**Background**

A firm rents out cells that wash castings and machined parts in spray booths. Each cell needs a floor-mounted six-axis robot arm that carries a washing lance, and at times another tool. Operators change often, so units get knocked, driven into their end stops and splashed.

**Goals**

- Carry 45 kg, with its centre of mass up to 200 mm ahead of the tool face and 200 mm off its axis.
- Reach 2,606 mm from the base axis to the wrist centre.
- Turn the base, shoulder and elbow at 150°/s or more.
- Turn the base at least 160° each way. Bend the bare wrist at least 110° each way. With the hose fitted, still roll the forearm and the tool 80° each way.
- Return to a taught point within 0.2 mm.
- Spray 7 l/min of water at 120 bar, at least 340 mm deep inside a 40 mm opening.
- Take a 300 N sideways knock at the nozzle without bending the lance.
- Hold position when power fails.
- If the base, shoulder or elbow is driven into its end of travel at full torque, only parts that can be changed on site may suffer.

**Constraints**

- 600 arms a year.
- At most 700 kg, ready to spray.
- IP54 overall, IP67 at the wrist. Water and water-based cleaner only; no paint, solvents or explosive atmosphere.
- The foot goes into a 650 mm square opening in the booth's grating. Steelwork 20 mm below the grating's top takes four M20 bolts on 390 x 260 mm.
- Tool face to ISO 9409-1-100-6-M8.
- The control cabinet stands outside the booth, is supplied separately and feeds 400 V servo motors. The arm must unplug from it at the base.

The designer's answer:

**What the load asks of each axis**

J1 turns the base, J2 the shoulder, J3 the elbow, J4 rolls the forearm, J5 bends the wrist and J6 turns the tool. I place J2 150 mm ahead of J1, make the lower arm 1,150 mm long, and set the forearm axis 170 mm above J3 with 1,295 mm to the wrist centre. Stretched out, that is 150 + 1,150 + √(170² + 1,295²) = 2,606 mm.

The tool face lies 175 mm beyond J5, so the load's centre is √(375² + 200²) = 425 mm from J5, or 188 N m. The wrist itself adds about 9 N m. J6 sees 45 x 9.81 x 0.2 = 88 N m.

J2 is the hard one. With estimated link masses, (46 x 0.55 + 83 x 1.15 + 30 x 1.85 + 13 x 2.5 + 45 x 2.88) x 9.81 = 3,320 N m, before rails and hose.

**Where the motors sit**

A parallel link could keep the J3 motor down at the shoulder. That motor weighs 14 kg, so at the elbow it costs J2 only 14 x 1.15 x 9.81 = 160 N m. A link would add wet pivots and restrict the elbow, which now turns 273° against the lower arm. The motor goes to the elbow.

The J5 and J6 motors could sit in the wrist. Their wires would then have to cross J4, and the electrics would lie in the IP67 zone. I put all three wrist motors at the elbow and send J5 and J6 through two concentric tubes. No wire goes on beyond the elbow housing. The price is gear play: I estimate 3.8 arcminutes at J6 beside its reducer's own.

The lower arm stands on one side of the forearm. A fork would need a second bearing at each end and would close off the side where hose and cables run. The single arm must resist twist, so it is a closed box, 156 x about 110 mm at its waist with 11 mm walls. About 2,070 N m at the waist over a modulus of 220,000 mm³ gives 9 MPa. Stiffness decides its size.

**Drives: torque and speed**

Rated torque is standstill motor torque x ratio x efficiency.

| Axis | Motor | Total ratio | Rated | Needed |
|---|---|---|---|---|
| J1 | 12 N m | 134 | 1,300 N m | acceleration only |
| J2 | 30 N m | 141 | 3,590 N m | 3,320 N m |
| J3 | 12 N m | 133 | 1,350 N m | about 1,150 N m |
| J4 | 3.2 N m | 95 | 245 N m | 197 N m |
| J5 | 3.2 N m | 97.5 | 235 N m | 197 N m |
| J6 | 3.2 N m | 58.5 | 135 N m | 88 N m |

At 150°/s J2's motor turns at 25 x 141 = 3,525 rpm, against 4,500 at most; J1 and J3 run slower.

Cycloidal reducers also serve as the main bearings. J1's tilting rating is 8,820 N m, against about 3,700 from the stretched arm. J4's is 1,850, against about 960.

Every axis but J2 has a spur stage ahead of the reducer, which moves the motor off the axis. At J1 and J3 that leaves the centre free for the cables. The spur gears are hobbed and case-hardened without tooth grinding, so each of their meshes has 0.2 mm of play. At J4 that is 0.2/61 rad, or 11 arcminutes at the wheel, and the 36-to-1 reducer behind it leaves 0.3.

**End stops that give way in the right place**

J1 turns 180° each way, so a fixed block would cost it travel. A dog on the turret pushes a swinging lever onto a buffer, then onto a steel seat. At J1's peak of 4,600 N m the lever takes about 25 kN and 330 MPa. Lever and pivot screw can both be changed.

J3's stop is a steel pin 160 mm from the axis. Its peak of 3,600 N m gives 22.4 kN, 20 mm out from the boss: 430 MPa in a 22 mm pin. The pin slides out once its set screw is loosened.

J2 has a 50 mm polyurethane buffer at each end. Peak torque puts 9,800/0.233 = 42 kN on it, or 21 MPa, so it needs a test. J3's 35 mm buffers see 23 MPa and need one too.

**Castings, bar and sheet at 600 a year**

Sand casting suits hollow links with many machined seats at this volume. The base is cast iron and the turret ductile iron, since their weight loads no joint above them. The cast links beyond them and the cast covers are A356 aluminium. Machined faces carry 3 mm of stock, and the base's main walls have 1.5° of draft. The M8 and larger screws that join the main links have captive hardened washers where they bear on aluminium.

Spur gears are 16MnCr5 and shafts 42CrMo4. The drive tubes are sawn S355, welded into broached sleeves. Flat lids are laser-cut and gaskets are die-cut.

**Keeping water out**

O-rings close the reducer and motor seats, gaskets the lids and covers, and lip seals the shafts. The turret cover's lower edge cannot be bolted to the shelf, so it sinks 2.5 mm into 8 mm of sponge, behind a strip that stops the jet. Each of the seven grease chambers has an inlet and an outlet.

**Hose outside, cables inside**

The hose cannot go through the forearm. At the neck a 38 mm sleeve turns in a 50 mm bore, which leaves 6 mm all round. So the 28 mm hose guard runs in six clamps on aluminium rails, with a loop on the floor for J1 and a swivel at each end.

The two harnesses plug in at the base's rear. They rise through a pipe in J1, cross to the J2 axis, climb inside the lower arm and pass a pipe in J3. They cross the joints as loose wires. I estimate a twist of up to 660° a metre, where the screened pairs bear 716, so a twisting test must come before release.

**A lance built to take a knock**

The lance is a 76 mm head, a 28 mm neck and a 34 mm tube. A 30° wedge hangs it plumb with the forearm 48° below level and the wrist bent 12° down.

The weakest section is the neck's thread relief, 17.8 mm outside and 12 inside. A 300 N knock 384 mm away gives 115 N m over 439 mm³, or 262 MPa, and water pressure adds 40. That would yield 6061, so the neck is 7075-T6. Recoil is only about 18 N.

**Building and servicing it**

The floor plate's steelwork bolts lie under the base, so on site the plate goes down first and the arm is lowered onto its dowels. Those dowel holes are reamed through base and plate together, so an arm and its plate stay a pair.

The build runs upward: base, J1 reducer, turret, J2, lower arm, elbow, gear case. The nested stub shafts are built into the J4 reducer and the wrist on the bench, so no pressing force crosses their ball bearings. Then come collar, tubes and forearm. The finished wrist slides onto the splines, and its eight screws go in from the forearm's side with a straight driver. Harness, covers, rails and lance follow.

**Check against the brief**

- Payload: not shown yet. On the estimated link masses J2 has 8% in hand at rated torque, before rails and hose. All must be weighed, and J2's motor must grow if they ask for over 3,590 N m.
- Reach: met, 2,606 mm.
- Speed: within the motors' top speeds for part of each move, but to be tested under load. Lifting 45 kg at full stretch, J2 needs 3,320 x 2.62 / 0.85 = 10.2 kW from a 5.5 kW motor. Its heating over a wash cycle must be worked out, and a larger motor fitted if it runs too hot. At rated torque and full stretch, J1 needs well over a second to reach 150°/s.
- Travel: met for the base without the hose, 180° each way, and the bare wrist, 125°. The base's travel with the hose on is to be tested. Rolling forearm and tool 90° each way with the hose takes an estimated 910 of its 930 mm of free length, so that is to be tested.
- Return within 0.2 mm: to be tested, and doubtful where the load swings across the gear play. J6's 3.8 arcminutes are 0.22 mm at 200 mm off its axis, so its spur meshes must be closer.
- Spray: hose, valve and nozzle are rated above 120 bar; flow to be tested. Access met: 385 mm deep, 34 mm across.
- 300 N knock: not shown yet. The neck's 300 MPa is below 7075-T6's yield of about 500, but the thread's tightening must be set and added.
- Power failure: every motor has a spring-applied brake; holding to be tested under full load.
- End stops: J1 met at peak torque, with 60 MPa in the turret's dog, a quarter of its yield. The J2 and J3 buffers, and a runaway at full speed, to be tested. At 150°/s the stretched arm brings J2's stop 2.3 kJ, against at most 42 kN x 30 mm = 1.3 kJ in its buffer, so it needs more stroke.
- Mass: 630 kg estimated of 700, with no hose or water listed, so to be weighed.
- IP54 and IP67: to be tested.
- Foot: met, 573 x 580 mm and 20 mm thick, with holes for the four M20 bolts.
- Tool face and plugs: met, six M8 on 100 mm round a 63 mm bore, and all plugs to the cabinet at the base.
- Volume: 600 a year suits the chosen processes.

The hose is the main compromise. With it on, J5 may go only from 90° up to 40° down, where the hose bends to about R91 against its limit of R90. That is an estimate, to be measured, and the range cut if the bend is tighter. J2 must stay within 80° back, so that the lower rail clears the base. These are software limits. An axis that runs past them can tear the hose at 120 bar, so with the hose fitted the cabinet also watches them as safety-rated limits that trip the stop circuit, which also shuts the process valve. A fault in a plain encoder could hide an overrun, so all six motors have safety-rated ones. How far each axis runs on after a trip has to be worked out before the arm is released with its hose fitted, and may take some of the 10° in hand on the rolls. The limits don't allow for it yet. J4, J5 and J6 have no mechanical stops, so a J5 runaway can drive the wrist into its neck. That stays open: J5 needs a stop, which isn't in the model yet. The elbow's top cover may also show a small void in one corner at the first pour. So first castings are sawn through there, and the foundry adds a chill or a vent to the mould until they come out sound.

design.py (build123d, millimetres) builds the pieces and their assembly, and ends with product, the parts list, where each made piece names the folder of its shop programs. Its other words: bodies: what moves as one, the first standing still; joins: how the copies of a body hold; joints: a tree, each at 0 in the pose drawn; stops: copies that meet at the end of a range; loops: pins that close a linkage; couples: gears, screws, belts and cables; followers: pushed along until they touch; cables: drawn only; order: each copy with the way it comes from, and how far; show: about six seconds of the product at work; stands: false if it is held, hung or bolted down; mounted: what a wall, door or bench holds; pushed: stays until it is moved on; yearly: how many are made in a year; spec: the ratings, loads, sizes and flows of such a product; drives: what moves each axis; tools: tool points with their payload; harnesses: wires and cables with their ends, holds and runs, cut to length; tolerances: datums, sizes and fits that matter, by piece. Part 1 of 5:

FILE: design.py
"""Six-axis robot arm, 45 kg at 2606 mm reach, with a washing lance and its hose.

It sprays parts with water and water-based cleaner. It is sealed against splashes (IP54, the wrist IP67),
not purged, and so is not for paint, solvents or any explosive atmosphere.

Each link has a frame on its own axis: X forward, Y to the robot's left, Z up with the
lower arm upright and the forearm level. Round pieces and bought units stand along Z.
"""
from dataclasses import dataclass, replace
from functools import cache
from math import acos, atan2, cos, degrees, dist, pi, radians, sin, sqrt, tan

from build123d import *


# ---------------------------------------------------------------- standard sizes

# ISO 4762: pitch, clearance hole, head, counterbore, key
METRIC = {4: (0.7, 4.5, 7, 8, 3), 5: (0.8, 5.5, 8.5, 10, 4), 6: (1, 6.6, 10, 11, 5), 8: (1.25, 9, 13, 14, 6),
          10: (1.5, 11, 16, 17, 8), 12: (1.75, 13.5, 18, 20, 10), 16: (2, 17.5, 24, 26, 14), 20: (2.5, 24, 30, 40, 17)}
WASHERS = {8: (15, 1.6), 10: (18, 1.6), 12: (24, 2.5), 16: (30, 3)}  # hardened and captive, where a loaded screw bears on aluminium
KEYS = {12: (4, 1.5), 16: (5, 2), 19: (6, 2.5), 24: (8, 3), 30: (5, 2), 35: (10, 3)}  # shaft: key's width, rise; 30 is hollow
KEY_ROOM = 0.3  # over the back of a key
PRESS = 0.02  # a pressed shaft is this much larger than its bore
RING_FIT = 0.01  # the same at a ball bearing's ring
SLIP = 0.06  # a pilot is this much smaller than its bore
DOWEL_SLOT = (1, 0.03)  # a slot is this much longer and wider than its dowel
STOCK = 3  # left on a casting's machined faces
DRAFT = 1.5
GASKET_T, GASKET_GAP = 1.5, 1.25  # a flat gasket, free and squeezed
WAYS = {"+X": ((1, 0, 0), (0, 1, 0)), "-X": ((-1, 0, 0), (0, 1, 0)), "+Y": ((0, 1, 0), (1, 0, 0)),
        "-Y": ((0, -1, 0), (1, 0, 0)), "+Z": ((0, 0, 1), (1, 0, 0)), "-Z": ((0, 0, -1), (1, 0, 0))}
FLIP = Rot(180, 0, 0)
CUT = Mode.SUBTRACT

# ---------------------------------------------------------------- places and patterns


def facing(way, height, point=(0, 0)):
    """A place that looks along `way`, at `height` on that axis; `point` gives the other two coordinates."""
    at = list(point)
    at.insert("XYZ".index(way[1]), height)
    return Plane(tuple(at), x_dir=WAYS[way][1], z_dir=WAYS[way][0]).location


def spots(way, height, points):
    return [facing(way, height, point) for point in points]


def polar(radius, angle, centre=(0, 0)):
    return centre[0] + radius * cos(radians(angle)), centre[1] + radius * sin(radians(angle))


def circle_of(diameter, count, start=0, centre=(0, 0)):
    return [polar(diameter / 2, start + 360 * k / count, centre) for k in range(count)]


def corners(u0, u1, v0, v1):
    return [(u0, v0), (u1, v0), (u1, v1), (u0, v1)]


def both_sides(points):
    """The points, then their mirror images across the first axis, in order round an outline."""
    return [*points, *[(u, -v) for u, v in reversed(points)]]


def area(points):
    return sum(a[0] * b[1] - a[1] * b[0] for a, b in zip(points, [*points[1:], points[0]])) / 2


def grown(points, by):
    """An outline with every side moved outward."""
    moved, by = [], by if area(points) > 0 else -by
    for a, b, c in zip([points[-1], *points], points, [*points[1:], points[0]]):
        m, n = (((q[1] - p[1]) / dist(p, q), (p[0] - q[0]) / dist(p, q)) for p, q in ((a, b), (b, c)))
        reach = by / (1 + m[0] * n[0] + m[1] * n[1])
        moved.append((b[0] + (m[0] + n[0]) * reach, b[1] + (m[1] + n[1]) * reach))
    return moved


def facet(at, axis, angle, lean=0):
    """A cover's face through `at`. It looks at `angle` round the axis, and leans toward that way by `lean`."""
    normal = list(polar(cos(radians(lean)), angle))
    normal.insert("XYZ".index(axis[1]), sin(radians(lean)) * (1 if axis[0] == "+" else -1))
    return Plane(at, z_dir=tuple(normal))


def meshed(wheel_teeth, pinion_teeth, toward, wheel_angle=0):
    """The turn of a pinion, lying at the angle `toward` from its wheel, that sets a gap on the wheel's tooth."""
    return Rot(0, 0, toward + 180 + (180 + (toward - wheel_angle) * wheel_teeth) / pinion_teeth)


# ---------------------------------------------------------------- sketches


def outline(points, radius=0):
    with BuildSketch() as sketch:
        Polygon(*(points if area(points) > 0 else points[::-1]), align=None)
        if radius:
            fillet(sketch.vertices(), radius)
    return sketch.sketch


def discs(diameter, points=((0, 0),)):
    with BuildSketch() as sketch:
        with Locations(*points):
            Circle(diameter / 2)
    return sketch.sketch


def square(side, radius, centre=(0, 0)):
    u, v = centre
    return outline(corners(u - side / 2, u + side / 2, v - side / 2, v + side / 2), radius)


def teardrop(centre, radius, points, corner=0):
    """A circle drawn out along its tangents to the counter-clockwise points."""
    def touch(p, side):
        return degrees(atan2(p[1] - centre[1], p[0] - centre[0]) + side * acos(radius / dist(p, centre)))
    leave, meet = touch(points[0], -1), touch(points[-1], 1)
    with BuildSketch() as sketch:
        with BuildLine():
            Polyline(polar(radius, leave, centre), *points, polar(radius, meet, centre))
            CenterArc(centre, radius, meet, (leave - meet) % 360)
        make_face()
        if corner:
            fillet([v for v in sketch.vertices() if any(dist((v.X, v.Y), p) < 0.01 for p in points)], corner)
    return sketch.sketch


def level(axis, height, sketch):
    """The sketch set square to an axis ("X", "Y", "Z"), or parallel to a plane."""
    if isinstance(axis, Plane):
        return axis.offset(height) * sketch
    return {"X": Plane.YZ.offset(height), "Y": Plane.XZ.offset(-height), "Z": Plane.XY.offset(height)}[axis] * sketch


# ---------------------------------------------------------------- features of the part being built


def pad(axis, sketch, start, end, mode=Mode.ADD):
    way = axis.z_dir if isinstance(axis, Plane) else WAYS["+" + axis][0]
    extrude(level(axis, start, sketch), amount=end - start, dir=way, mode=mode)


def blend(axis, sections, mode=Mode.ADD, ruled=True):
    loft([level(axis, height, sketch).face() for height, sketch in sections], ruled=ruled, mode=mode)


def drafted(axis, points, radius, start, end, angle=DRAFT, mode=Mode.ADD):
    """A pad that narrows from start to end."""
    top = grown(points, -abs(end - start) * tan(radians(angle)))
    blend(axis, [(start, outline(points, radius)), (end, outline(top, radius))], mode)


def revolved(profile, arc=360):
    """The solid that an outline of (radius, height) sweeps about Z."""
    with BuildPart() as solid:
        with BuildSketch(Plane.XZ):
            Polygon(*profile, align=None)
        revolve(axis=Axis.Z, revolution_arc=arc)
    return solid.part


def faceted(box, facets, wall=0, radius=0):
    """A block trimmed to its facets, or to a wall's thickness inside them, with rounded creases."""
    with BuildPart() as solid:
        pad("Z", outline(corners(*box[:4])), *box[4:])
        for plane in facets:
            split(bisect_by=plane.offset(-wall), keep=Keep.BOTTOM)
        creases = [e for e in solid.edges() if sum(abs(p.to_local_coords(e.center()).Z + wall) < 0.001 for p in facets) == 2]
        fillet(creases, radius)
    return solid.part


def machine(cuts):
    for cut in cuts:
        add(cut.solids(), mode=CUT)


def keyway(bore, start, end):
    width, rise = KEYS[bore]
    pad("Z", outline(corners(0, bore / 2 + rise + KEY_ROOM, -width / 2, width / 2)), start, end, CUT)


def fitted_key(shaft, start, end):
    width, rise = KEYS[shaft]
    pad("Z", outline(corners(shaft / 4, shaft / 2 + rise, -width / 2, width / 2)), start, end)


@dataclass
class Holes:
    """Holes that go down from their places. kind: drill, flat (a spot face or counterbore), ream or tap."""
    places: list
    d: float
    depth: float
    kind: str = "drill"
    through: bool = True
    fine: float = 0

    @property
    def pitch(self):
        return self.fine or METRIC[self.d][0]

    @property
    def pilot(self):
        """Diameter and depth of the drilled hole."""
        if self.kind == "tap":
            return round(self.d - self.pitch + 0.01, 1), self.depth + (0 if self.through else 2 * self.pitch)
        if self.kind == "ream":
            return self.d - 0.2, self.depth + (0 if self.through else 1)
        return self.d, self.depth

    def within(self, frame):
        return replace(self, places=[frame * place for place in self.places])

    def solids(self):
        d, depth = self.pilot
        tip = [(d / 2, -self.depth), (d / 2, -depth)] if depth > self.depth else []
        point = 0 if self.through or self.kind == "flat" else d / 2 * tan(radians(20))
        hole = revolved([(0, 0), (self.d / 2, 0), (self.d / 2, -self.depth), *tip, (0, -depth - point)])
        return [place * hole for place in self.places]

    def threads(self):
        return [{"male": False, "d": self.d, "pitch": self.pitch, "from": list(p.position), "to": list((p * Pos(0, 0, -self.depth)).position)}
                for p in self.places if self.kind == "tap"]


@dataclass
class Bore:
    """A round seat that goes down from its place, with a lead-in; round a core, it leaves a spigot."""
    place: Location
    d: float
    depth: float
    lead: float = 0.8
    core: float = 0

    def solids(self):
        r, c, lead = self.d / 2, self.core / 2, self.lead
        if not lead:
            mouth = [(c, 0), (r, 0)]
        elif c:
            mouth = [(c, -lead), (c - lead, 0), (r, 0)]
        else:
            mouth = [(0, 0), (r + lead, 0), (r, -lead)]
        return [self.place * revolved([*mouth, (r, -self.depth), (c, -self.depth)])]


@dataclass
class Flat:
    """A milled face: all within the sketch is taken off, from `height` to `over` above it."""
    way: object
    height: float
    sketch: Sketch
    over: float = STOCK + 1

    @property
    def place(self):
        return self.way.offset(self.height).location if isinstance(self.way, Plane) else facing(self.way, self.height)

    @property
    def face(self):
        return level(self.way if isinstance(self.way, Plane) else self.way[1], self.height, self.sketch).face()

    def solids(self):
        return [Solid.extrude(self.face, self.place.z_axis.direction * self.over)]


@dataclass
class Groove:
    """A groove for a circlip or an O-ring, or a relief for a thread or a spline."""
    d: float
    start: float
    width: float

    def solids(self):
        return [revolved(corners(self.d / 2, self.d, self.start, self.start + self.width))]


@dataclass
class Bolting:
    """Cap screws whose heads or washers bear at the places, and which clamp `grip` before their thread."""
    places: list
    size: int
    length: int
    grip: float
    washer: bool = False

    def within(self, frame):
        return replace(self, places=[frame * place for place in self.places])

    def lowered(self, by):
        return [place * Pos(0, 0, -by) for place in self.places]

    def clear(self, from_below=False):
        places = [p * FLIP for p in self.lowered(self.grip)] if from_below else self.places
        return Holes(places, METRIC[self.size][1], self.grip)

    def sunk(self, depth):
        return Holes(self.lowered(-depth), WASHERS[self.size][0] + 1 if self.washer else METRIC[self.size][3], depth, "flat", False)

    def tapped(self, through=0):
        engaged = self.length - self.grip - (WASHERS[self.size][1] if self.washer else 0)
        return Holes(self.lowered(self.grip), self.size, through or engaged + 2 * METRIC[self.size][0], "tap", bool(through))


@dataclass
class Pinning:
    """Dowels across a joint face. Each is pressed half its length into the piece below its place."""
    places: list
    d: int = 6
    length: int = 16

    def within(self, frame):
        return replace(self, places=[frame * place for place in self.places])

    def below(self, through=0):
        return Holes(self.places, self.d, through or self.length / 2, "ream", bool(through))

    def above(self, through=0):
        """Blind from the joint face, or through from the far side."""
        if through:
            return Holes([place * Pos(0, 0, through) for place in self.places], self.d, through, "ream")
        return Holes([place * FLIP for place in self.places], self.d, self.length / 2 + 1, "ream", False)

    def slotted(self, through=0):
        """The holes above. The last is a slot, which points at the first or, if it is alone, at the joint's pilot."""
        holes = self.above(through)
        *first, last = holes.places
        toward, depth = (last.inverse() * (first[0] if first else Location())).position, holes.depth + 0.5 * holes.through
        with BuildSketch() as slot:
            SlotOverall(*[self.d + room for room in DOWEL_SLOT], rotation=degrees(atan2(toward.Y, toward.X)))
        return [*[replace(holes, places=[place]) for place in first], Flat(Plane(last), -depth, slot.sketch, depth)]


def zero_mark(place):
    """A drilled dot. Two of them stand side by side across each joint at its zero, which tells the motor's turn; its encoder tells the rest."""
    return Holes([place * Pos(0, 0, 2)], 3, 4, through=False)


def on_rim(d, z, angle):
    return Rot(0, 0, angle) * facing("+X", d / 2, (0, z))


@dataclass
class Round:
    """A turned shape. From `start` up, each (diameter, end) is a step of its outside or of its bore."""
    start: float
    outside: list
    inside: list = ()
    lead: float = 0.5
    cone: tuple = None  # the diameter that the upper end tapers to, and over what length

    @property
    def end(self):
        return self.outside[-1][1]

    def chamfer(self, step):
        return step if self.lead and step < 0.7 else min(self.lead, step / 2)

    def side(self, steps, out):
        """The (radius, height) corners of one side, with every proud edge chamfered."""
        points, z = [], self.start
        for k, (d, end) in enumerate(steps):
            low, high = (self.chamfer(out * (d - steps[n][0]) / 2) if 0 <= n < len(steps) else self.lead for n in (k - 1, k + 1))
            points += [(d / 2 - out * low, z), (d / 2, z + low)] if low > 0 and d else [(d / 2, z)]
            points += [(d / 2, end - high), (d / 2 - out * high, end)] if high > 0 and d else [(d / 2, end)]
            z = end
        if self.cone and out > 0:
            points[-2:] = [(steps[-1][0] / 2, z - self.cone[1]), (self.cone[0] / 2, z)]
        return list(dict.fromkeys((round(r, 6), round(z, 6)) for r, z in points))

    def solid(self):
        return revolved(self.side(self.outside, 1) + self.side(self.inside or [(0, self.end)], -1)[::-1])


@dataclass
class Teeth:
    """Involute teeth of 20 degrees, from start to end, with a tooth on +X."""
    # With no tooth grinder, a gear's flanks stay as hobbed and hardened; so every spur stage lies ahead of its reducer
    # Each gear is thinned by 0.1. Of a mesh's 0.2, the quench, pitch errors and the play of a motor's pilot take up 0.12.
    module: float
    count: int
    start: float = 0
    end: float = 0
    backlash: float = 0.1

    @property
    def tip(self):
        return self.module * (self.count + 2)

    def flank(self, count):
        """Radius and half the tooth's angle at the root, and at the foot, middle and tip of the involute."""
        pitch = self.module * count / 2
        base, root, tip = pitch * cos(radians(20)), pitch - 1.25 * self.module, pitch + self.module

        def unrolled(r):
            return tan(acos(base / max(r, base))) - acos(base / max(r, base))
        half = (pi * self.module / 2 - self.backlash) / (2 * pitch) + unrolled(pitch)
        foot = max(base, root)
        return [(r, degrees(half - unrolled(r))) for r in (root, foot, (foot + tip) / 2, tip)]

    def cut(self):
        (root, a), *curve = self.flank(self.count)
        step = 360 / self.count
        near, far = [polar(r, h) for r, h in curve], [polar(r, step - h) for r, h in curve]
        with BuildSketch() as gap:
            with BuildLine():
                ThreePointArc(*near)
                Polyline(near[2], polar(self.tip / 2 + 1, curve[2][1]), polar(self.tip / 2 + 1, step - curve[2][1]), far[2])
                ThreePointArc(*far)
                Polyline(far[0], *([polar(root, step - a), polar(root, a)] if root < curve[0][0] else []), near[0])
            make_face()
        with BuildSketch() as gaps:
            with PolarLocations(0, self.count):
                add(gap.sketch)
        pad("Z", gaps.sketch, self.start, self.end, CUT)


@dataclass
class Ring:
    """An O-ring, squeezed by a fifth, and its groove in a face at z whose metal lies on `side`."""
    bore: float
    cord: float
    side: int = 1
    z: float = 0

    @property
    def place(self):
        return Pos(0, 0, self.z + 0.4 * self.cord * self.side)

    def groove(self, frame=Location()):
        return Bore(frame * facing("-Z" if self.side > 0 else "+Z", self.z), self.bore + 2.7 * self.cord, 0.8 * self.cord, 0, self.bore)

    def solids(self):
        return self.groove().solids()


@dataclass
class Motor:
    """An AC servo with brake and encoder. Its flange lies on z = 0 and its shaft points up."""
    square: float
    plate: float
    circle: float
    screw: tuple  # size, length
    pilot: tuple  # this and the rest: diameter, length
    shoulder: tuple
    shaft: tuple
    stator: tuple
    brake: tuple
    encoder: tuple

    @property
    def bolts(self):
        return Bolting(spots("-Z", -self.plate, circle_of(self.circle, 4, 45)), *self.screw, self.plate)

    @property
    def ring(self):
        return Ring(round(self.pilot[0] + 2), 2, -1)

    @property
    def length(self):
        return self.stator[1] + self.brake[1] + self.encoder[1]

    @property
    def sockets(self):
        """The mouths of the power and encoder sockets: at the side of a large motor, at the back of a small one."""
        if self.square < 100:
            return spots("-Z", -self.length - 4, [(13, 0), (-13, 0)])
        return [facing("+X", self.brake[0] / 2 + 14, (0, -self.stator[1] - self.brake[1] / 2)),
                facing("+X", self.encoder[0] / 2 + 12, (0, self.encoder[1] / 2 - self.length))]


@dataclass(eq=False)
class Unit:
    """A reducer. Its case seats on z = 0; two rows of rollers carry the carrier, and one the input shaft."""
    case: Round
    carrier: Round
    rows: tuple
    ring: Ring
    case_bolts: Bolting
    carrier_bolts: list
    shaft: Round
    mark: Location
    carrier_rings: tuple = ()


# ================================================================ sizes

# ---------------------------------------------------------------- skeleton and pose
PLATE_T = 20  # the floor plate lies flush with the grating
J2_AT = (150, 565)  # ahead of J1, above the mounting face
ARM_LENGTH = 1150
ELBOW_RISE = 170
FOREARM_LENGTH = 1295
HAND_LENGTH = 175
LEAN, DIP, BEND = 31, 48, 12  # lower arm back from upright, forearm below level, wrist down from straight

BASE = Pos(0, 0, PLATE_T) * Rot(0, 0, 180)
ARM = BASE * Pos(J2_AT[0], 0, J2_AT[1]) * Rot(0, -LEAN, 0)
ELBOW = ARM * Pos(0, 0, ARM_LENGTH) * Rot(0, LEAN + DIP, 0)
FOREARM = ELBOW * Pos(0, 0, ELBOW_RISE)
NECK = FOREARM * Pos(FOREARM_LENGTH, 0, 0)
WRIST = NECK * Rot(0, BEND, 0)
TOOL = WRIST * facing("+X", HAND_LENGTH)
J3_AT = (0, ARM_LENGTH)

# ---------------------------------------------------------------- motors
LARGE_MOTOR = Motor(174, 18, 200, (12, 35), (114.3, 4), (42, 8), (35, 60), (104, 185), (140, 42), (90, 42))
MEDIUM_MOTOR = Motor(130, 14, 145, (8, 25), (110, 5), (30, 20), (24, 58), (74, 160), (110, 38), (90, 37))
SMALL_MOTOR = Motor(80, 10, 90, (6, 20), (70, 3), (24, 15), (19, 39), (44, 100), (72, 28), (60, 24))

# ---------------------------------------------------------------- reducers
J1_RATIO, J2_RATIO, J3_RATIO, J4_RATIO, J5_RATIO, J6_RATIO = 31, 141, 36.75, 36, 65, 39
J1_MARK_ANGLE, J1_DRAIN_AT = 300, polar(100, 280)  # its zero mark; where the grease leaves by a crankshaft's bore
TURRET_BOLT_ANGLES = (30, 50, 70, 90, 150, 165, 215, 288, 305, 322)
J1_UNIT = Unit(Round(-7, [(260 - SLIP, 0), (345, 83)], [(241, 83)], 1), Round(-3, [(240, 84), (250 - SLIP, 90)], [(110.1, 90)], 1), (15, 68),
               Ring(270, 3),
               Bolting(spots("-Z", -85, [polar(158, -a) for a in TURRET_BOLT_ANGLES]), 12, 110, 85),
               [Bolting(spots("-Z", 16, circle_of(186, 9, 20)), 16, 100, 74)], Round(-20, [(110 - SLIP, 75)], [(74, 75)]),
               on_rim(345, 77, -J1_MARK_ANGLE), [Ring(220, 3, -1, 90)])
HUB_GROUPS = (30, 150, 270)  # each has five M12 outside two M16
HUB_M12 = [polar(111, -a) for a in (*[g + 13.5 * k for g in HUB_GROUPS for k in range(-2, 3)], -42, 222)]
HUB_M16 = [polar(82, -g - side) for g in HUB_GROUPS for side in (-11.5, 11.5)]
J2_UNIT = Unit(Round(-38, [(270 - SLIP, 0), (325, 45)], [(251, 45)], 1), Round(-34, [(250 - SLIP, 60)], [(56.1, 40), (0, 60)], 1), (-18, 28),
               Ring(272, 3),
               Bolting(spots("+Z", 32, circle_of(298, 16, 11.25)), 12, 55, 32),
               [Bolting(spots("+Z", 90, HUB_M12), 12, 50, 30, True), Bolting(spots("+Z", 90, HUB_M16), 16, 55, 30, True)],
               Round(-60, [(56, 39)], [(35, -7), (0, 39)]), on_rim(325, 40, 0))
J3_UNIT = Unit(Round(-32, [(200 - SLIP, 0), (244, 40)], [(177, 40)], 1), Round(-30, [(176 - SLIP, 50)], [(110.1, 50)], 1), (-15, 25), Ring(202, 3),
               Bolting(spots("+Z", 30, circle_of(224, 16, 11.25)), 8, 45, 30),
               [Bolting(spots("+Z", 76, circle_of(140, 12, 15)), 12, 45, 26, True)], Round(-39, [(110 - SLIP, 40)], [(74, 40)]),
               on_rim(244, 35, -90), [Ring(116, 2, -1, 50)])
J4_UNIT = Unit(Round(-4, [(138 - SLIP, 0), (194, 23), (160, 50)], [(121, 50)], 1), Round(-2, [(120, 53)], [(68.1, 38), (80, 53)], 1), (8, 36),
               Ring(140, 2),
               Bolting(spots("+Z", 20, circle_of(176, 8, 12.5)), 8, 35, 20),
               [Bolting(spots("+Z", 80, circle_of(100, 12, 15)), 8, 45, 27, True)], Round(-15, [(106 - SLIP, -3), (68, 37)], [(44, 37)]),
               on_rim(160, 45, 180), [Ring(111, 2, -1, 53)])
J5_UNIT = Unit(Round(-18, [(180, 0), (146 - SLIP, 24)], [(20.1, -15), (127, 24)], 1), Round(-14, [(126 - SLIP, 30)], [(30.1, 30)], 1), (-7, 15),
               Ring(148, 2, -1),
               Bolting(spots("-Z", -23, circle_of(164, 12, 15)), 6, 35, 23),
               [Bolting(spots("+Z", 41, both_sides([polar(54, a) for a in (18, 50, 82, 114)])), 8, 25, 11, True)],
               Round(-18, [(20, -14), (30, 39), (16, 56)]), None, [Ring(84, 2, -1, 30)])
J6_SQUARE = 132
J6_UNIT = Unit(Round(-4, [(104 - SLIP, 0), (130, 38)], [(93, 38)], 1), Round(-2, [(92, 38), (88 - SLIP, 42)], [(24.1, 30), (0, 42)]), (8, 28),
               Ring(108, 2),
               Bolting(spots("+Z", 18, circle_of(150, 4, 45)), 10, 35, 18),
               [Bolting(spots("+Z", 46.5, circle_of(78, 12, 15)), 6, 16, 4.5)], Round(-20, [(12, -8), (24, 29)]), on_rim(130, 33, 180))

# ---------------------------------------------------------------- gears and shafts
J1_TEETH, J3_TEETH, PINION_TEETH = Teeth(2.5, 91, -3, 19), Teeth(2.5, 76, -3, 19), Teeth(2.5, 21, 45, 69)
J1_GEAR = Round(-3, [(J1_TEETH.tip, 19)], [(110, 0), (74, 10), (190, 19)])
J3_GEAR = Round(-3, [(J3_TEETH.tip, 19)], [(110, 0), (74, 10), (156, 19)])
CENTRE_GEAR_BOLTS = Bolting(spots("+Z", 10, circle_of(92, 6)), 6, 20, 10)
MAIN_PINION = Round(20, [(42, 45), (PINION_TEETH.tip, 69)], [(24, 59), (34, 69)])
END_WASHER = Round(59, [(31, 64)], [(9, 64)])
PINION_BOLT = Bolting([facing("+Z", END_WASHER.end)], 8, 20, END_WASHER.end - MEDIUM_MOTOR.shaft[1])
PIPE = Round(0, [(104 - 2 * SLIP, 8), (70, 190)], [(62, 190)], 1.5)
PIPE_RING = Ring(68, 2)
PIPE_BOLTS = Bolting(spots("+Z", 8, circle_of(88, 4, 45)), 6, 16, 8)
B6206, B6801, B6001 = (30, 62, 16), (12, 21, 5), (12, 28, 8)  # sealed ball bearings: bore, outside, width
STUB_SEAT, NEST_SEAT, SPUR_SEAT = (outside - RING_FIT for _, outside, _ in (B6206, B6801, B6001))
J4_TEETH, J4_PINION_TEETH = Teeth(2, 61, -36, -24), Teeth(2, 23, 40.5, 53.5)
J4_GEAR = Round(-36, [(J4_TEETH.tip, -24), (114, -12)], [(56, -34), (STUB_SEAT, -15), (106, -12)])
J4_GEAR_BOLTS = Bolting(spots("-Z", -29, circle_of(92, 6)), 6, 20, 14)
J4_GEAR_CUTS = [J4_GEAR_BOLTS.sunk(7), J4_GEAR_BOLTS.clear()]
J4_PINION = Round(15, [(34, J4_PINION_TEETH.start), (J4_PINION_TEETH.tip, J4_PINION_TEETH.end)], [(19, J4_PINION_TEETH.end)])
WRIST_PINION_TEETH, J5_TEETH, J6_TEETH = Teeth(2, 24, 28.5, 39.5), Teeth(2, 36, 0, 10), Teeth(2, 36, -11, -2)
WRIST_PINION = Round(15, [(34, 28.5), (WRIST_PINION_TEETH.tip, 39.5)], [(19, 39.5)])
SET_SCREW, SET_SCREW_AT = Round(-6, [(5, 0)], [(0, -2.5), (2.5, 0)], 0.5), facing("+Y", SMALL_MOTOR.shaft[0] / 2 + 6, (0, 22))
SET_SCREW_THREAD = Holes([SET_SCREW_AT * Pos(0, 0, 1.5)], 5, 9, "tap")
# The outer stub's first 6 mm only pilot its gear, so the press hardly closes the seat of the 6801 inside them.
# With its two ring fits that bearing loses 0.019 of the 0.025 that class C4 has.
STUB_GEAR_BORE, STUB_PILOT, STUB_TRACK = 30 + RING_FIT - PRESS, (30 - SLIP, 6), (30, 100)
J5_GEAR = Round(0, [(J5_TEETH.tip, 10), (40, 14)], [(STUB_GEAR_BORE, 14)])
J6_GEAR = Round(-11, [(J6_TEETH.tip, -2), (18, -1)], [(12 - PRESS, -1)], 0.3)
# The same pair of nested stub shafts stands at each end of the forearm. Their side-fitting involute splines slide into the
# drive tubes with moly paste; each has a tapered nose, and a neck for the hob to run out in.
OUTER_SPLINE, INNER_SPLINE = Teeth(0.8, 34, 126, 147, 0.02), Teeth(0.5, 20, 158, 178, 0.02)
OUTER_SHOULDER, INNER_SHOULDER = 117, 151
OUTER_NECK = Groove(25, OUTER_SHOULDER, OUTER_SPLINE.start - OUTER_SHOULDER)
INNER_NECK = Groove(8.6, INNER_SHOULDER, INNER_SPLINE.start - INNER_SHOULDER)
OUTER_STUB = Round(0, [STUB_PILOT, (30 + RING_FIT, STUB_TRACK[0]), (35, STUB_TRACK[1]), (30 + RING_FIT, OUTER_SHOULDER),
                       (OUTER_SPLINE.tip, OUTER_SPLINE.end)],
                   [(NEST_SEAT, 5), (17, OUTER_SPLINE.end - 5), (NEST_SEAT, OUTER_SPLINE.end)], 0.3, cone=(24, 4))
STUB_BEARINGS, NEST_BEARINGS = (14, 100), (0, OUTER_STUB.end - B6801[2])
# The inner stub and the cross shafts have a short seat at each end. The first bearing is pressed up to its shoulder by its inner ring,
# and with the shaft into the bore by its outer ring; the second goes on under a mandrel that bears on both rings. No force crosses the balls.
INNER_STUB = Round(-14, [(12, B6801[2]), (14, NEST_BEARINGS[1] - 1), (12, INNER_SHOULDER), (INNER_SPLINE.tip, INNER_SPLINE.end)], lead=0.3,
                   cone=(7, 4))
# At the elbow the stub's seal sits on the floor of the J4 carrier's recess, so that the collar can slide over a bearing that is already on.
STUB_SEAL = (OUTER_STUB.outside[2][0], J4_UNIT.carrier.inside[1][0], 8)  # bore, outside, width
STUB_SEAL_Z, SPACER_SEAL = J4_UNIT.carrier.inside[0][1] + STUB_SEAL[2], 38  # their backs, in the J4 reducer and at the wrist
# At the wrist the forearm's spigot clamps both outer rings and this spacer against the neck's shoulder, between two shims.
# The front shim is picked to set the mitres' mesh, the rear one to stand 0.05 proud.
SPACER = Round(30, [(62 - SLIP, 100)], [(52, SPACER_SEAL), (49, 100)])
SPACER_RING, SPACER_GROOVE = Ring(58, 2, 0, 46.35), Groove(58.8, 45, 2.7)
SHIM, SHIMS = Round(0, [(61.9, 1)], [(50, 1)], 0), (13, 116)
# At the elbow the J4 gear locates the rear bearing. The front one slides in the collar, where a wave spring on a steel shim
# preloads the pair with 120 N; the stack's scatter of 0.3 changes that by 13 N.
BEARING_SPRING = (52.3, 61.6, 0.7, 2.8)  # bore, outside, thickness, fitted height; it is 5.5 high when free
SPRING_Z = STUB_BEARINGS[1] + B6206[2]
SPRING_SHIM_Z = SPRING_Z + BEARING_SPRING[3]
OUTER_KEY, INNER_KEY = (30, 7, 12), (12, -8, 10)  # shaft, middle, length
CLIP_GROOVE = (11.5, 1.1)  # DIN 471, 12 mm shaft
ELBOW_STUB_X, WRIST_STUB_X = 134, -27
STUB_SPAN = FOREARM_LENGTH + WRIST_STUB_X - ELBOW_STUB_X
J5_TUBE, J6_TUBE = (32, 3), (16, 3.5)  # diameter, wall
# Each tube ends in two sleeves, whose splines are broached right through. The tube bottoms in their sockets, and is TIG-welded all round
# between centres.
TUBE_SOCKET, TUBE_FLOAT = 12, 0.75
J5_SLEEVE, J6_SLEEVE = (Round(0, [(d, splined + TUBE_SOCKET)], [(tube - 2 * wall, splined), (tube + 0.1, splined + TUBE_SOCKET)])
                        for d, splined, (tube, wall) in ((38, 31, J5_TUBE), (22, 28, J6_TUBE)))
J5_SLEEVE_Z, J6_SLEEVE_Z = OUTER_SHOULDER + TUBE_FLOAT, INNER_SHOULDER + TUBE_FLOAT
J5_TUBE_Z, J6_TUBE_Z = J5_SLEEVE_Z + J5_SLEEVE.end - TUBE_SOCKET, J6_SLEEVE_Z + J6_SLEEVE.end - TUBE_SOCKET
STEADY = Round(0, [(25.6, 20)], [(J6_TUBE[0] - 0.1, 20)], 1)
STEADY_PIN = Round(-12, [(3, 12)], [(1.8, 12)], 0.2)
CLOSE_MESH = 0.04  # the mitres are bought with ground flanks, each thinned by this much
LARGE_MITRE = (Teeth(2, 28, backlash=CLOSE_MESH), 22, 24, 41, 40, 57)  # teeth, their toe; front, back, hub, outside
SMALL_MITRE = (Teeth(2, 18, backlash=CLOSE_MESH), 12.5, 14.5, 26, 24, 38.6)
SPUR_TEETH = Teeth(2, 22, 80, 90)
SPUR_STEP = SPUR_TEETH.module * SPUR_TEETH.count
# Both spurs are pressed on. The fit holds 30 N m, twice J6's peak there, so their keys take no reversals.
# The keyway runs out through the collar that bears on the 6001's inner ring.
WRIST_SPUR = Round(78, [(15, 80), (SPUR_TEETH.tip, 90)], [(12 - PRESS, 90)], 0.3)
IDLER = Round(80, [(SPUR_TEETH.tip, 90)], [(25, 82), (SPUR_SEAT, 90)], 0.3)
IDLER_PIN = Round(68.5, [(16 + 2 * PRESS, 78), (20, 79.5), (16, 82), (12, 96.8)], lead=0.3)  # the lid keeps it in
CROSS_KEYS, CROSS_BEARINGS = [(12, 20.2, 10), (12, 84, 10)], (27, 70)
CROSS_SHAFT = Round(14.5, [(12, CROSS_BEARINGS[0] + B6001[2]), (14, CROSS_BEARINGS[1] - 1), (12, 93)], lead=0.3)
*STUB_GROOVES, MITRE_GROOVE, SPUR_GROOVE = (Groove(CLIP_GROOVE[0], z, CLIP_GROOVE[1])
                                            for z in (-CLIP_GROOVE[1], OUTER_STUB.end, CROSS_BEARINGS[0] - CLIP_GROOVE[1], WRIST_SPUR.end))

# ---------------------------------------------------------------- where the drives sit, in their links' frames
TURRET_Z, TABLE_Z, WALL_Y = 255, 340, -62
J1_SEAT = facing("-Z", TURRET_Z)
J1_TOWARD = 253  # from the J1 axis to its motor
J1_MOTOR_AT = polar(J1_TEETH.module * (J1_TEETH.count + PINION_TEETH.count) / 2, J1_TOWARD)
J1_MOTOR = facing("-Z", TABLE_Z, J1_MOTOR_AT) * Rot(0, 0, 90)
J1_ROTOR = facing("+Z", TABLE_Z, J1_MOTOR_AT) * meshed(J1_TEETH.count, PINION_TEETH.count, J1_TOWARD, J1_TOWARD) * FLIP
J1_PIPE = facing("+Z", 150)
J2_SEAT, J2_HUB = facing("+Y", 0, J2_AT), facing("+Y", 0)
J2_MOTOR_Y, J2_FLOOR, J2_PAD = -69, -39, 180  # the motor stands on a square pad, so that its threads end short of the grease
J2_MOTOR = facing("+Y", J2_MOTOR_Y, J2_AT) * Rot(0, 0, 180)
J3_Y, J3_MOTOR_Y = 100, -4
J3_SEAT, J3_HEAD = facing("+Y", J3_Y), facing("+Y", J3_Y, J3_AT)
J3_MOTOR_AT = (-J3_TEETH.module * (J3_TEETH.count + PINION_TEETH.count) / 2, 0)
J3_MOTOR = facing("+Y", J3_MOTOR_Y, J3_MOTOR_AT)
J3_ROTOR = J3_MOTOR * meshed(J3_TEETH.count, PINION_TEETH.count, 180)
J3_PIPE = facing("-Y", 165, J3_AT)
CASE_X, J4_X = 105, 182  # the gear case's back and front
J4_SEAT = facing("+X", J4_X)
J4_TOWARD, J5_TOWARD, J6_TOWARD = 215, 47, 143  # from the forearm's axis to the wrist motors
J4_MOTOR_AT = polar(J4_TEETH.module * (J4_TEETH.count + J4_PINION_TEETH.count) / 2, J4_TOWARD)
J5_MOTOR_AT, J6_MOTOR_AT = (polar(J5_TEETH.module * (J5_TEETH.count + WRIST_PINION_TEETH.count) / 2, a) for a in (J5_TOWARD, J6_TOWARD))
J4_MOTOR, J5_MOTOR, J6_MOTOR = WRIST_MOTORS = spots("+X", CASE_X, [J4_MOTOR_AT, J5_MOTOR_AT, J6_MOTOR_AT])
J4_ROTOR = J4_MOTOR * meshed(J4_TEETH.count, J4_PINION_TEETH.count, J4_TOWARD)
J5_ROTOR = J5_MOTOR * meshed(J5_TEETH.count, WRIST_PINION_TEETH.count, J5_TOWARD)
J6_ROTOR = J6_MOTOR * meshed(J6_TEETH.count, WRIST_PINION_TEETH.count, J6_TOWARD)
J5_Y, J6_X = -80, 122
J5_SEAT, J6_SEAT = facing("+Y", J5_Y), facing("+X", J6_X)
J5_INPUT = J5_SEAT * Rot(0, 0, 180 / LARGE_MITRE[0].count)
CROSS_TURN, J6_PHASE = 180 / SMALL_MITRE[0].count - BEND, Rot(0, 0, BEND)
CROSS_AT, IDLER_AT = [(0, 0), (2 * SPUR_STEP, 0)], (SPUR_STEP, 0)
CROSSES = [WRIST * place * Rot(0, 0, CROSS_TURN) for place in spots("+Y", 0, CROSS_AT)]
IDLER_AXIS = WRIST * facing("+Y", 0, IDLER_AT)
STUBS = [FOREARM * facing("+X", ELBOW_STUB_X), NECK * facing("-X", WRIST_STUB_X)]
J1_PHASE = Rot(0, 0, -J1_TOWARD)
J1_WHEEL = BASE * J1_SEAT * J1_PHASE * facing("-Z", J1_UNIT.shaft.start)
J3_WHEEL = ELBOW * J3_SEAT * facing("-Z", J3_UNIT.shaft.start)

# ---------------------------------------------------------------- posts that the harness is tied to
POST, LONG_POST = (10, 45, 6, 8), (13, 100, 8, 14)  # across flats, height, thread, its length
BASE_POST = facing("-Z", 116, (-135, 0))
TURRET_POST = facing("-Y", WALL_Y, (56, 392))
TUNNEL_POST = facing("+Z", 345, (-63, 216))  # in the mouth of the turret's tunnel, where the open duct lets a hand close its ties
DUCT_POST = facing("+Y", 239, (8, 446)) * Rot(0, 0, -42)
ARM_POSTS = [facing("+Y", 125, (0, 215)), facing("+Y", 176, (0, 1044))]
ELBOW_POST, J3_POST = spots("-Y", J3_MOTOR_Y, [(-45, 56), (-12, -54)])  # the long one holds all leads as they leave the pipe


def post_seats(places, through=0):
    return [Holes([p * Pos(0, 0, STOCK) for p in places], 14, STOCK, "flat", False),
            Holes(places, POST[2], through or POST[3] + 2, "tap", bool(through))]


# ---------------------------------------------------------------- each gear chamber's grease inlet and outlet
J1_INLET, J1_OUTLET = facing("-X", -178, (0, 300)), facing("-Y", -198, (J1_DRAIN_AT[0], 146))  # in the turret and, under the reducer, in the base
J2_GREASE = spots("-Y", WALL_Y + 5, circle_of(206, 2, 90, J2_AT))
J3_GREASE = spots("-Y", 18, both_sides([(25, 55)]))
CASE_OUTLET = facing("-Z", -97, (160, 3))
WRIST_GREASE = [facing("-Z", -43, (0, 14)), facing("+Z", 43, (0, -14))]
BODY_GREASE = [facing("-Z", -J6_SQUARE / 2, (110, 12)), facing("+Z", J6_SQUARE / 2, (110, -12))]
SPUR_GREASE = [facing("-Z", -48, (14, 85)), facing("+Z", 48, (66, 85))]
GREASE_PLUG = Round(-8, [(10, 0)], [(0, -4), (5, 0)])


def grease_ways(places, wall):
    """A nipple's thread; through a thick wall a narrower hole goes on."""
    return [Holes(places, 5, wall), Holes(places, 10, 10, "tap", False, 1)] if wall > 20 else [Holes(places, 10, wall, "tap", fine=1)]


# ---------------------------------------------------------------- base
PLATE_OUTLINE = corners(-325, 248, -290, 290)
PLATE_FIXINGS = corners(-230, 160, -130, 130)  # to the steelwork under the grating
BASE_TOP, BASE_REAR, FOOT_H, EYE_Z = 165, -300, 34, 132
BASE_PLAN = both_sides([(235, 192), (190, 198), (168, 222), (168, 275), (-110, 275), (-122, 197), (-215, 197), (-215, 275), (-298, 275)])
FOOT_PLAN = both_sides([(233, 255), (215, 273), (-250, 273)])
HOOD_PLAN, HOOD_TOP = corners(-292, -182, -186, 186), 187
BASE_ROOM, BASE_CEILING = corners(-282, 215, -180, 180), 149
SCOOP = [(-62, 168), (-12, 120), (47, 120), (92, 168)]  # relief for a sling in each flank; its floor sheds water outward
ANCHORS = Bolting(spots("+Z", FOOT_H + 1, both_sides([(202, 238), (-170, 238)])), 20, 55, FOOT_H + 1)
ANCHOR_WASHER = Round(0, [(37, 3)], [(21, 3)], 0)
BASE_DOWELS_AT = both_sides([(216, 208), (-133, 256)])
BASE_PINS = Pinning(spots("+Z", 0, BASE_DOWELS_AT[::2]), 8, 40)
PLATE_CUTS = [cut.within(Pos(0, 0, PLATE_T)) for cut in (ANCHORS.tapped(through=PLATE_T), BASE_PINS.below(through=PLATE_T))]
EYES = spots("+Z", EYE_Z - 2, both_sides([(136, 238), (-255, 238)]))
BASE_DOWELS = Holes(spots("+Z", FOOT_H, BASE_DOWELS_AT), BASE_PINS.d, FOOT_H + STOCK, "ream")
# The bottom edge is relieved between the feet. In the flanks the relief reaches the cored pockets, so that they can't hold water.
FOOT_RELIEFS = [corners(231, 270, -165, 165), corners(-85, 95, 240, 300), corners(-85, 95, -300, -240)]
PANEL_Z, PANEL_T = 84, 3  # the connector panel
PANEL_X = BASE_REAR - GASKET_GAP - PANEL_T
PANEL, GASKET = facing("+X", PANEL_X), facing("+X", BASE_REAR - (GASKET_T + GASKET_GAP) / 2)
PANEL_OUTLINE, PANEL_WINDOW = corners(-160, 160, 8, 160), corners(-140, 140, 26, 142)
PANEL_BOLTS = Bolting(spots("-X", PANEL_X, [(y, z) for y in (-151, 0, 151) for z in (17, 151)]), 6, 12, PANEL_T + GASKET_GAP)
SOCKETS, SOCKET_BODY, SOCKET_TAIL = spots("-X", PANEL_X, [(35, PANEL_Z), (-35, PANEL_Z)]), (35, 82), 8  # heavy-duty housings of size 16 B
SOCKET_BOLTS = Bolting(spots("-Z", -PANEL_T, corners(-16, 16, -51.5, 51.5)), 4, 10, PANEL_T)
BATTERY, BATTERY_BODY, BATTERY_TAIL = facing("-X", PANEL_X, (-103, PANEL_Z)), (76, 84, 34), 6
BATTERY_BOLTS = Bolting(spots("-Z", -PANEL_T, corners(-28, 28, -34, 34)), 4, 12, PANEL_T)
EARTH, EARTH_WASHER = facing("+X", PANEL_X + PANEL_T, (105, PANEL_Z)), Round(1, [(10, 1.6)], [(5.3, 1.6)], 0)  # the ring lug lies under the washer
EARTH_BOLT = Bolting([EARTH * Pos(0, 0, EARTH_WASHER.end)], 5, 10, EARTH_WASHER.end)
EARTH_THREAD = EARTH_BOLT.tapped(through=PANEL_T).within(PANEL.inverse())
SUPPLY_AT, SUPPLY_BLOCK = (-225, 52), (60, 70, 55)  # the hose's inlet block: wide, high, long
SUPPLY = facing("-X", BASE_REAR, SUPPLY_AT)
SUPPLY_BOLTS = Bolting(spots("+Z", SUPPLY_BLOCK[2], [(0, -26), (0, 26)]), 6, 65, SUPPLY_BLOCK[2])
SUPPLY_INLET, SUPPLY_OUTLET = facing("+Z", SUPPLY_BLOCK[2], (12, 0)), facing("-X", -SUPPLY_BLOCK[0] / 2, (0, 30))
SUPPLY_CUTS = [SUPPLY_BOLTS.clear(), Holes([SUPPLY_OUTLET], 12, 48, through=False), Holes([SUPPLY_OUTLET], 20, 26, "tap", False, 1.5),
               Holes([SUPPLY_INLET], 10, 25, through=False), Holes([SUPPLY_INLET], 16, 13, "tap", False, 1.5)]
RATING_PLATE = (62, 56, 1)
RATING_PLACE = facing("+Y", 197, (-170, -STOCK)) * Rot(DRAFT, 0, 0) * Pos(0, -128, 0)
STOP_BLOCK, STOP_GAP = (181, 241, 62, 50), 22  # back, front, half its width, height; half the lever's room
LEVER_X, LEVER_Z, LEVER = 219, 183, (28, 100, 20)  # width, reach, thickness
# J1's stop: 2 degrees past either limit the turret's dog lays the lever on a buffer, which takes a run-in at teaching speed;
# 3 degrees later the lever lies on its steel seat. At the drive's peak of 4600 N m the dog's root has 60 MPa, a quarter of its yield,
# the lever 330 and the pivot screw 550. So a runaway bends these two, which are then changed, and spares the turret.
LEVER_SWING, LEVER_SEATED = 28, 36
LEVER_SEATS = [(side * (LEVER[0] / 2 / cos(radians(LEVER_SEATED)) + rise * tan(radians(LEVER_SEATED))), LEVER_Z + rise)
               for side, rise in ((1, -6), (1, 57), (-1, 57), (-1, -6))]
LEVER_BUFFER_SIZE = (20, 15, 6, 10)  # diameter, height, thread, its length
LEVER_BUFFERS = [Pos(LEVER_X + 11, 0, LEVER_Z) * Rot(-side * LEVER_SWING, 0, 0) * facing(way, side * (LEVER[0] / 2 + LEVER_BUFFER_SIZE[1]), (0, 22))
                 for way, side in (("-Y", 1), ("+Y", -1))]
BUFFER_NOTCHES = [[tuple((seat * Pos(0, *corner)).position)[1:] for corner in corners(-14, 14, 0, 24)] for seat in LEVER_BUFFERS]
LEVER_BUFFER_THREADS = Holes(LEVER_BUFFERS, LEVER_BUFFER_SIZE[2], LEVER_BUFFER_SIZE[3] + 2, "tap", False)
STOP_BOLTS = Bolting(spots("+Z", BASE_TOP + STOP_BLOCK[3], both_sides([(206, 46)])), 12, 70, STOP_BLOCK[3])
LEVER_PIVOT = facing("+X", LEVER_X, (0, LEVER_Z))
LEVER_EYE = Holes([facing("+Z", LEVER[2])], 16, LEVER[2], "ream")
WAVE_WASHER, PIVOT_SINK = Round(0, [(30, 2.4)], [(17, 2.4)], 0), 17.6
PIVOT_SCREW = Round(-18, [(12, 0), (16 - 0.04, 40), (24, 51)], [(0, 45), (8, 51)])  # ISO 7379
PIVOT_SEAT = LEVER_PIVOT * Pos(0, 0, -PIVOT_SINK)
STOP_CUTS = [*[Flat("+X", LEVER_X, outline(plan, 11), STOP_BLOCK[1] - LEVER_X)
               for plan in (corners(-STOP_GAP, STOP_GAP, BASE_TOP - 25, BASE_TOP + 75), LEVER_SEATS)],
             *[Flat("+X", LEVER_X, outline(plan, 4.5), STOP_BLOCK[1] - LEVER_X) for plan in BUFFER_NOTCHES], LEVER_BUFFER_THREADS,
             Bore(LEVER_PIVOT, 16, PIVOT_SINK, 0.5), Holes([PIVOT_SEAT], 12, LEVER_X - PIVOT_SINK - STOP_BLOCK[0], "tap"), STOP_BOLTS.clear()]
BASE_CUTS = [
    BASE_DOWELS, Flat("-Z", 0, square(760, 41)), *[Flat("-Z", 3, outline(plan, 11)) for plan in FOOT_RELIEFS],
    Flat("+Z", BASE_TOP + 4, discs(356)), Flat("+Z", BASE_TOP, outline(corners(176, 290, -105, 105), 41)),
    Bore(facing("+Z", BASE_TOP + 4), 250, 4), Bore(facing("+Z", BASE_TOP), 104, 15),
    J1_UNIT.carrier_bolts[0].within(J1_SEAT).tapped(), PIPE_BOLTS.within(J1_PIPE).tapped(), STOP_BOLTS.tapped(),
    Holes(ANCHORS.lowered(-1), 40, ANCHOR_WASHER.end + 1, "flat", False), ANCHORS.clear(from_below=True),
    Holes([p * Pos(0, 0, 3) for p in EYES], 38, 3, "flat", False), Holes(EYES, 16, 31, "tap", False),
    *post_seats([BASE_POST]), PANEL_BOLTS.tapped(), SUPPLY_BOLTS.within(SUPPLY).tapped(),
    Holes([J1_OUTLET], 9, 104, through=False), Holes([J1_OUTLET], 10, 10, "tap", False, 1),
    Holes([facing("+Z", BASE_TOP, J1_DRAIN_AT)], 8, 19, through=False), zero_mark(facing("+Z", BASE_TOP, polar(178, J1_MARK_ANGLE)))]

# ---------------------------------------------------------------- turret, its cover and the cable duct
DECK_Z = TABLE_Z + STOCK
RIM_R, RIM_Z, RIM_PAD_ARC = 206, 262, 62  # a pad stands out under the rim's front
TURRET_FOOT = [(0, 252), (176, 252), (186, RIM_Z), (RIM_R, RIM_Z), (RIM_R, 271), (203, 275), (196, 276), (194, 284), (182, 287), (178, 293),
               (177, 338), (172, DECK_Z), (0, DECK_Z)]
STOP_DOG, DOG_FILLET = (-243, -204, 18, 288), 14  # meets the stop lever: its tip, root, half width and top

TURRET_WALL = [(-150, 607), (-192, 580), (-192, 325), (190, 325), (318, 468)]
TURRET_SHELF = [(-184, -50), (-176, -238), (180, -238), (194, -50)]
HUMP, TUNNEL = [(-125, 335), (52, 335), (52, 402), (14, 442), (-125, 442)], corners(-112, -14, 325, 419)
COVER_PLAN = [(-172, 345), (185, 345), (305, 480), (305, 625), (240, 690), (32, 690), (-172, 572)]
COVER_WALL, COVER_FLANGE, COVER_BRIM = 5, 8, 16
COVER_LAND = [corners(-260, 55, DECK_Z + 1, 790), corners(-40, 400, 660, 790), corners(245, 400, DECK_Z + 1, 790),
              corners(-40, 400, DECK_Z + 1, 470)]  # milled round the J2 motor's pad, as the shelf is
SHELF_LAND = [corners(-260, 55, -310, WALL_Y - 1), corners(-40, 280, -310, J2_MOTOR_Y - 1)]
TURRET_FACETS = [facet((-172, WALL_Y, 572), "-Y", 180, 3), facet((-172, WALL_Y, 572), "-Y", 120, 3), facet((240, WALL_Y, 690), "-Y", 90, 6),
                 facet((240, WALL_Y, 690), "-Y", 45, 6), facet((305, WALL_Y, 480), "-Y", 0, 16), facet((305, WALL_Y, 480), "-Y", -42, 4),
                 facet((251, -256, 565), "-Y", 0, 27), facet((0, -262, 669), "-Y", 90, 28), facet((0, -226, 345), "-Y", 270, 46),
                 facet((-162, -240, 565), "-Y", 180, 50), facet((0, -349, 565), "-Y", 0, 90)]
TURRET_COVER_BOLTS = Bolting(spots("-Y", WALL_Y - COVER_FLANGE,
                                   [(214, 365), (262, 419), (313, 485), (313, 555), (313, 622), (240, 698), (135, 698), (32, 698),
                                                               (-72, 639), (-174, 580), (-180, 475), (-180, 368)]), 6, 20, COVER_FLANGE)
# The cover's lower edge sinks a third of the way into a strip of sponge on the milled shelf
DECK_STRIP, DECK_STRIP_T = [(-179, -63.5), (-170, -233), (174, -233), (189, -65.5), (170, -65.5), (156, -214), (-152, -214), (-161, -63.5)], 8
SPLASH_Y, SPLASH_STRIP, SPLASH_T = -239, corners(-154, 158, 318, 354), 3  # on the shelf's edge; it keeps the jet off the sponge
SPLASH_BOLTS = Bolting(spots("-Y", SPLASH_Y - SPLASH_T, [(-139 + 94 * k, 328) for k in range(4)]), 6, 12, SPLASH_T)
TO_LEFT, TO_RIGHT = Pos(0, GASKET_GAP, 0), Pos(0, -GASKET_GAP, 0)  # a cover stands off by its gasket
DUCT_Y, DUCT_SEAM, DUCT_TOP, DUCT_R = 230, 262, 292, 60
DUCT_PLAN = [(-55, 428), (-114, 421), (-114, 323), (-28, 321), (14, 343)]
DUCT_MOUTH = corners(-98, -28, TUNNEL_POST.position.Z, 405)
TUNNEL_FLOOR = DUCT_MOUTH[0][1] - TUNNEL[0][1]
DUCT_BOLTS = Bolting(spots("+Y", DUCT_Y + 10, corners(-103, -23, 335, 410)), 6, 20, 10)
DUCT_LID_BOLTS = Bolting(spots("+Y", DUCT_SEAM + 6, [polar(54, 30, J2_AT), polar(54, 115, J2_AT), (184, 522), (96, 434), (20, 358), (-108, 352),
                                                     (-108, 394), (-56, 421), (28, 510)]), 5, 16, 6)
SHOULDER_BUFFERS = [facing("+X", 202, (20, 332)), facing("+Z", 446, (-90, 20))]
SHOULDER_BUFFER_SIZE = (50, 30, 10, 18)
TURRET_RIM_HOLES = Holes(spots("-Z", RIM_Z, [polar(199, a) for a in (40, 62, 84, 155, 320)]), 6.6, 23)  # for clamping it on the mill
TURRET_WALL_BOLTS = Bolting(spots("+Y", -30, [(-150, 535), (-150, 455)]), 10, 16, 0)  # they shut the threads for the user's equipment
TURRET_WALL_HOLES = TURRET_WALL_BOLTS.tapped()
TURRET_CUTS = [
    TURRET_RIM_HOLES, TURRET_WALL_HOLES,
    Flat("-Z", TURRET_Z, discs(380)), Bore(J1_SEAT, 260, 8), Bore(facing("-Z", TURRET_Z + 8), 242, 40, 0), Bore(facing("-Z", 303), 90, 10),
    Bore(facing("-Z", 313), 74, 31, 0),
    J1_UNIT.case_bolts.within(J1_SEAT).clear(from_below=True),
    *[Flat("-Y", WALL_Y, outline(strip, 41)) for strip in COVER_LAND], Flat("-Y", J2_MOTOR_Y, square(J2_PAD + 150, 41, J2_AT)),
    Bore(J2_MOTOR * FLIP, LARGE_MOTOR.pilot[0], J2_FLOOR - J2_MOTOR_Y + STOCK + 1),
    LARGE_MOTOR.bolts.within(J2_MOTOR).tapped(), TURRET_COVER_BOLTS.tapped(), SPLASH_BOLTS.tapped(), post_seats([TURRET_POST])[1],
    Flat("+Y", 0, discs(348, [J2_AT])), Flat("+Y", DUCT_Y, outline(grown(TUNNEL, 40), 41)), Bore(J2_SEAT, 270, -J2_FLOOR),
    J2_UNIT.case_bolts.within(J2_SEAT).tapped(), DUCT_BOLTS.tapped(),
    *[Flat("+Z", TABLE_Z, outline(strip, 32)) for strip in SHELF_LAND], Bore(J1_MOTOR * FLIP, MEDIUM_MOTOR.pilot[0], 6),
    MEDIUM_MOTOR.bolts.within(J1_MOTOR).tapped(), J1_UNIT.case_bolts.within(J1_SEAT).sunk(4),
    Holes([TUNNEL_POST * Pos(0, 0, -TUNNEL_FLOOR) * FLIP], POST[2], TUNNEL_FLOOR, "tap"),
    Holes(SHOULDER_BUFFERS, 10, 21, "tap", False), *grease_ways([J1_INLET], 58), *grease_ways(J2_GREASE, 17)]
TURRET_COVER_CUTS = [Flat("+Y", WALL_Y, square(700, 41, (60, 520))), TURRET_COVER_BOLTS.clear(from_below=True)]
DUCT_CUTS = [Flat("+Y", DUCT_SEAM, square(520, 41, (50, 470))), DUCT_BOLTS.sunk(DUCT_SEAM - DUCT_Y - 10), DUCT_LID_BOLTS.tapped(),
             Flat("-Y", DUCT_Y, square(520, 41, (50, 470))),
             DUCT_BOLTS.clear(), *post_seats([DUCT_POST], through=9)]
DUCT_LID_CUTS = [Flat("-Y", DUCT_SEAM, square(520, 41, (50, 470))), DUCT_LID_BOLTS.clear(from_below=True)]

# ---------------------------------------------------------------- lower arm
ARM_WALL, CUP_WALL = 11, 9
ARM_ROWS = [(108, 84, 66, 213), (270, 83, 94, 215), (470, 78, 118, 228), (750, 78, 138, 245), (930, 84, 145, 252),
            (1075, 101, 146, 254)]  # height, half width, inner, outer face
HUB_ROWS = [(48, 168, 84, 190), (72, 171, 82, 250), (120, 164, 78, 300), (180, 152, 70, 300)]  # Y, radius, half width and height of the skirt's end
HUB_RIM = Plane((0, 140, 0), z_dir=(0, cos(radians(6)), -sin(radians(6))))
HUB_FLOOR, DISH_R, CUP_R, CUP_Y = 92, 136, 66, 228
RIB_ANGLES, RIB_BOSS_R, RIB_BOSS_Y = (-25, 205), 149, 150
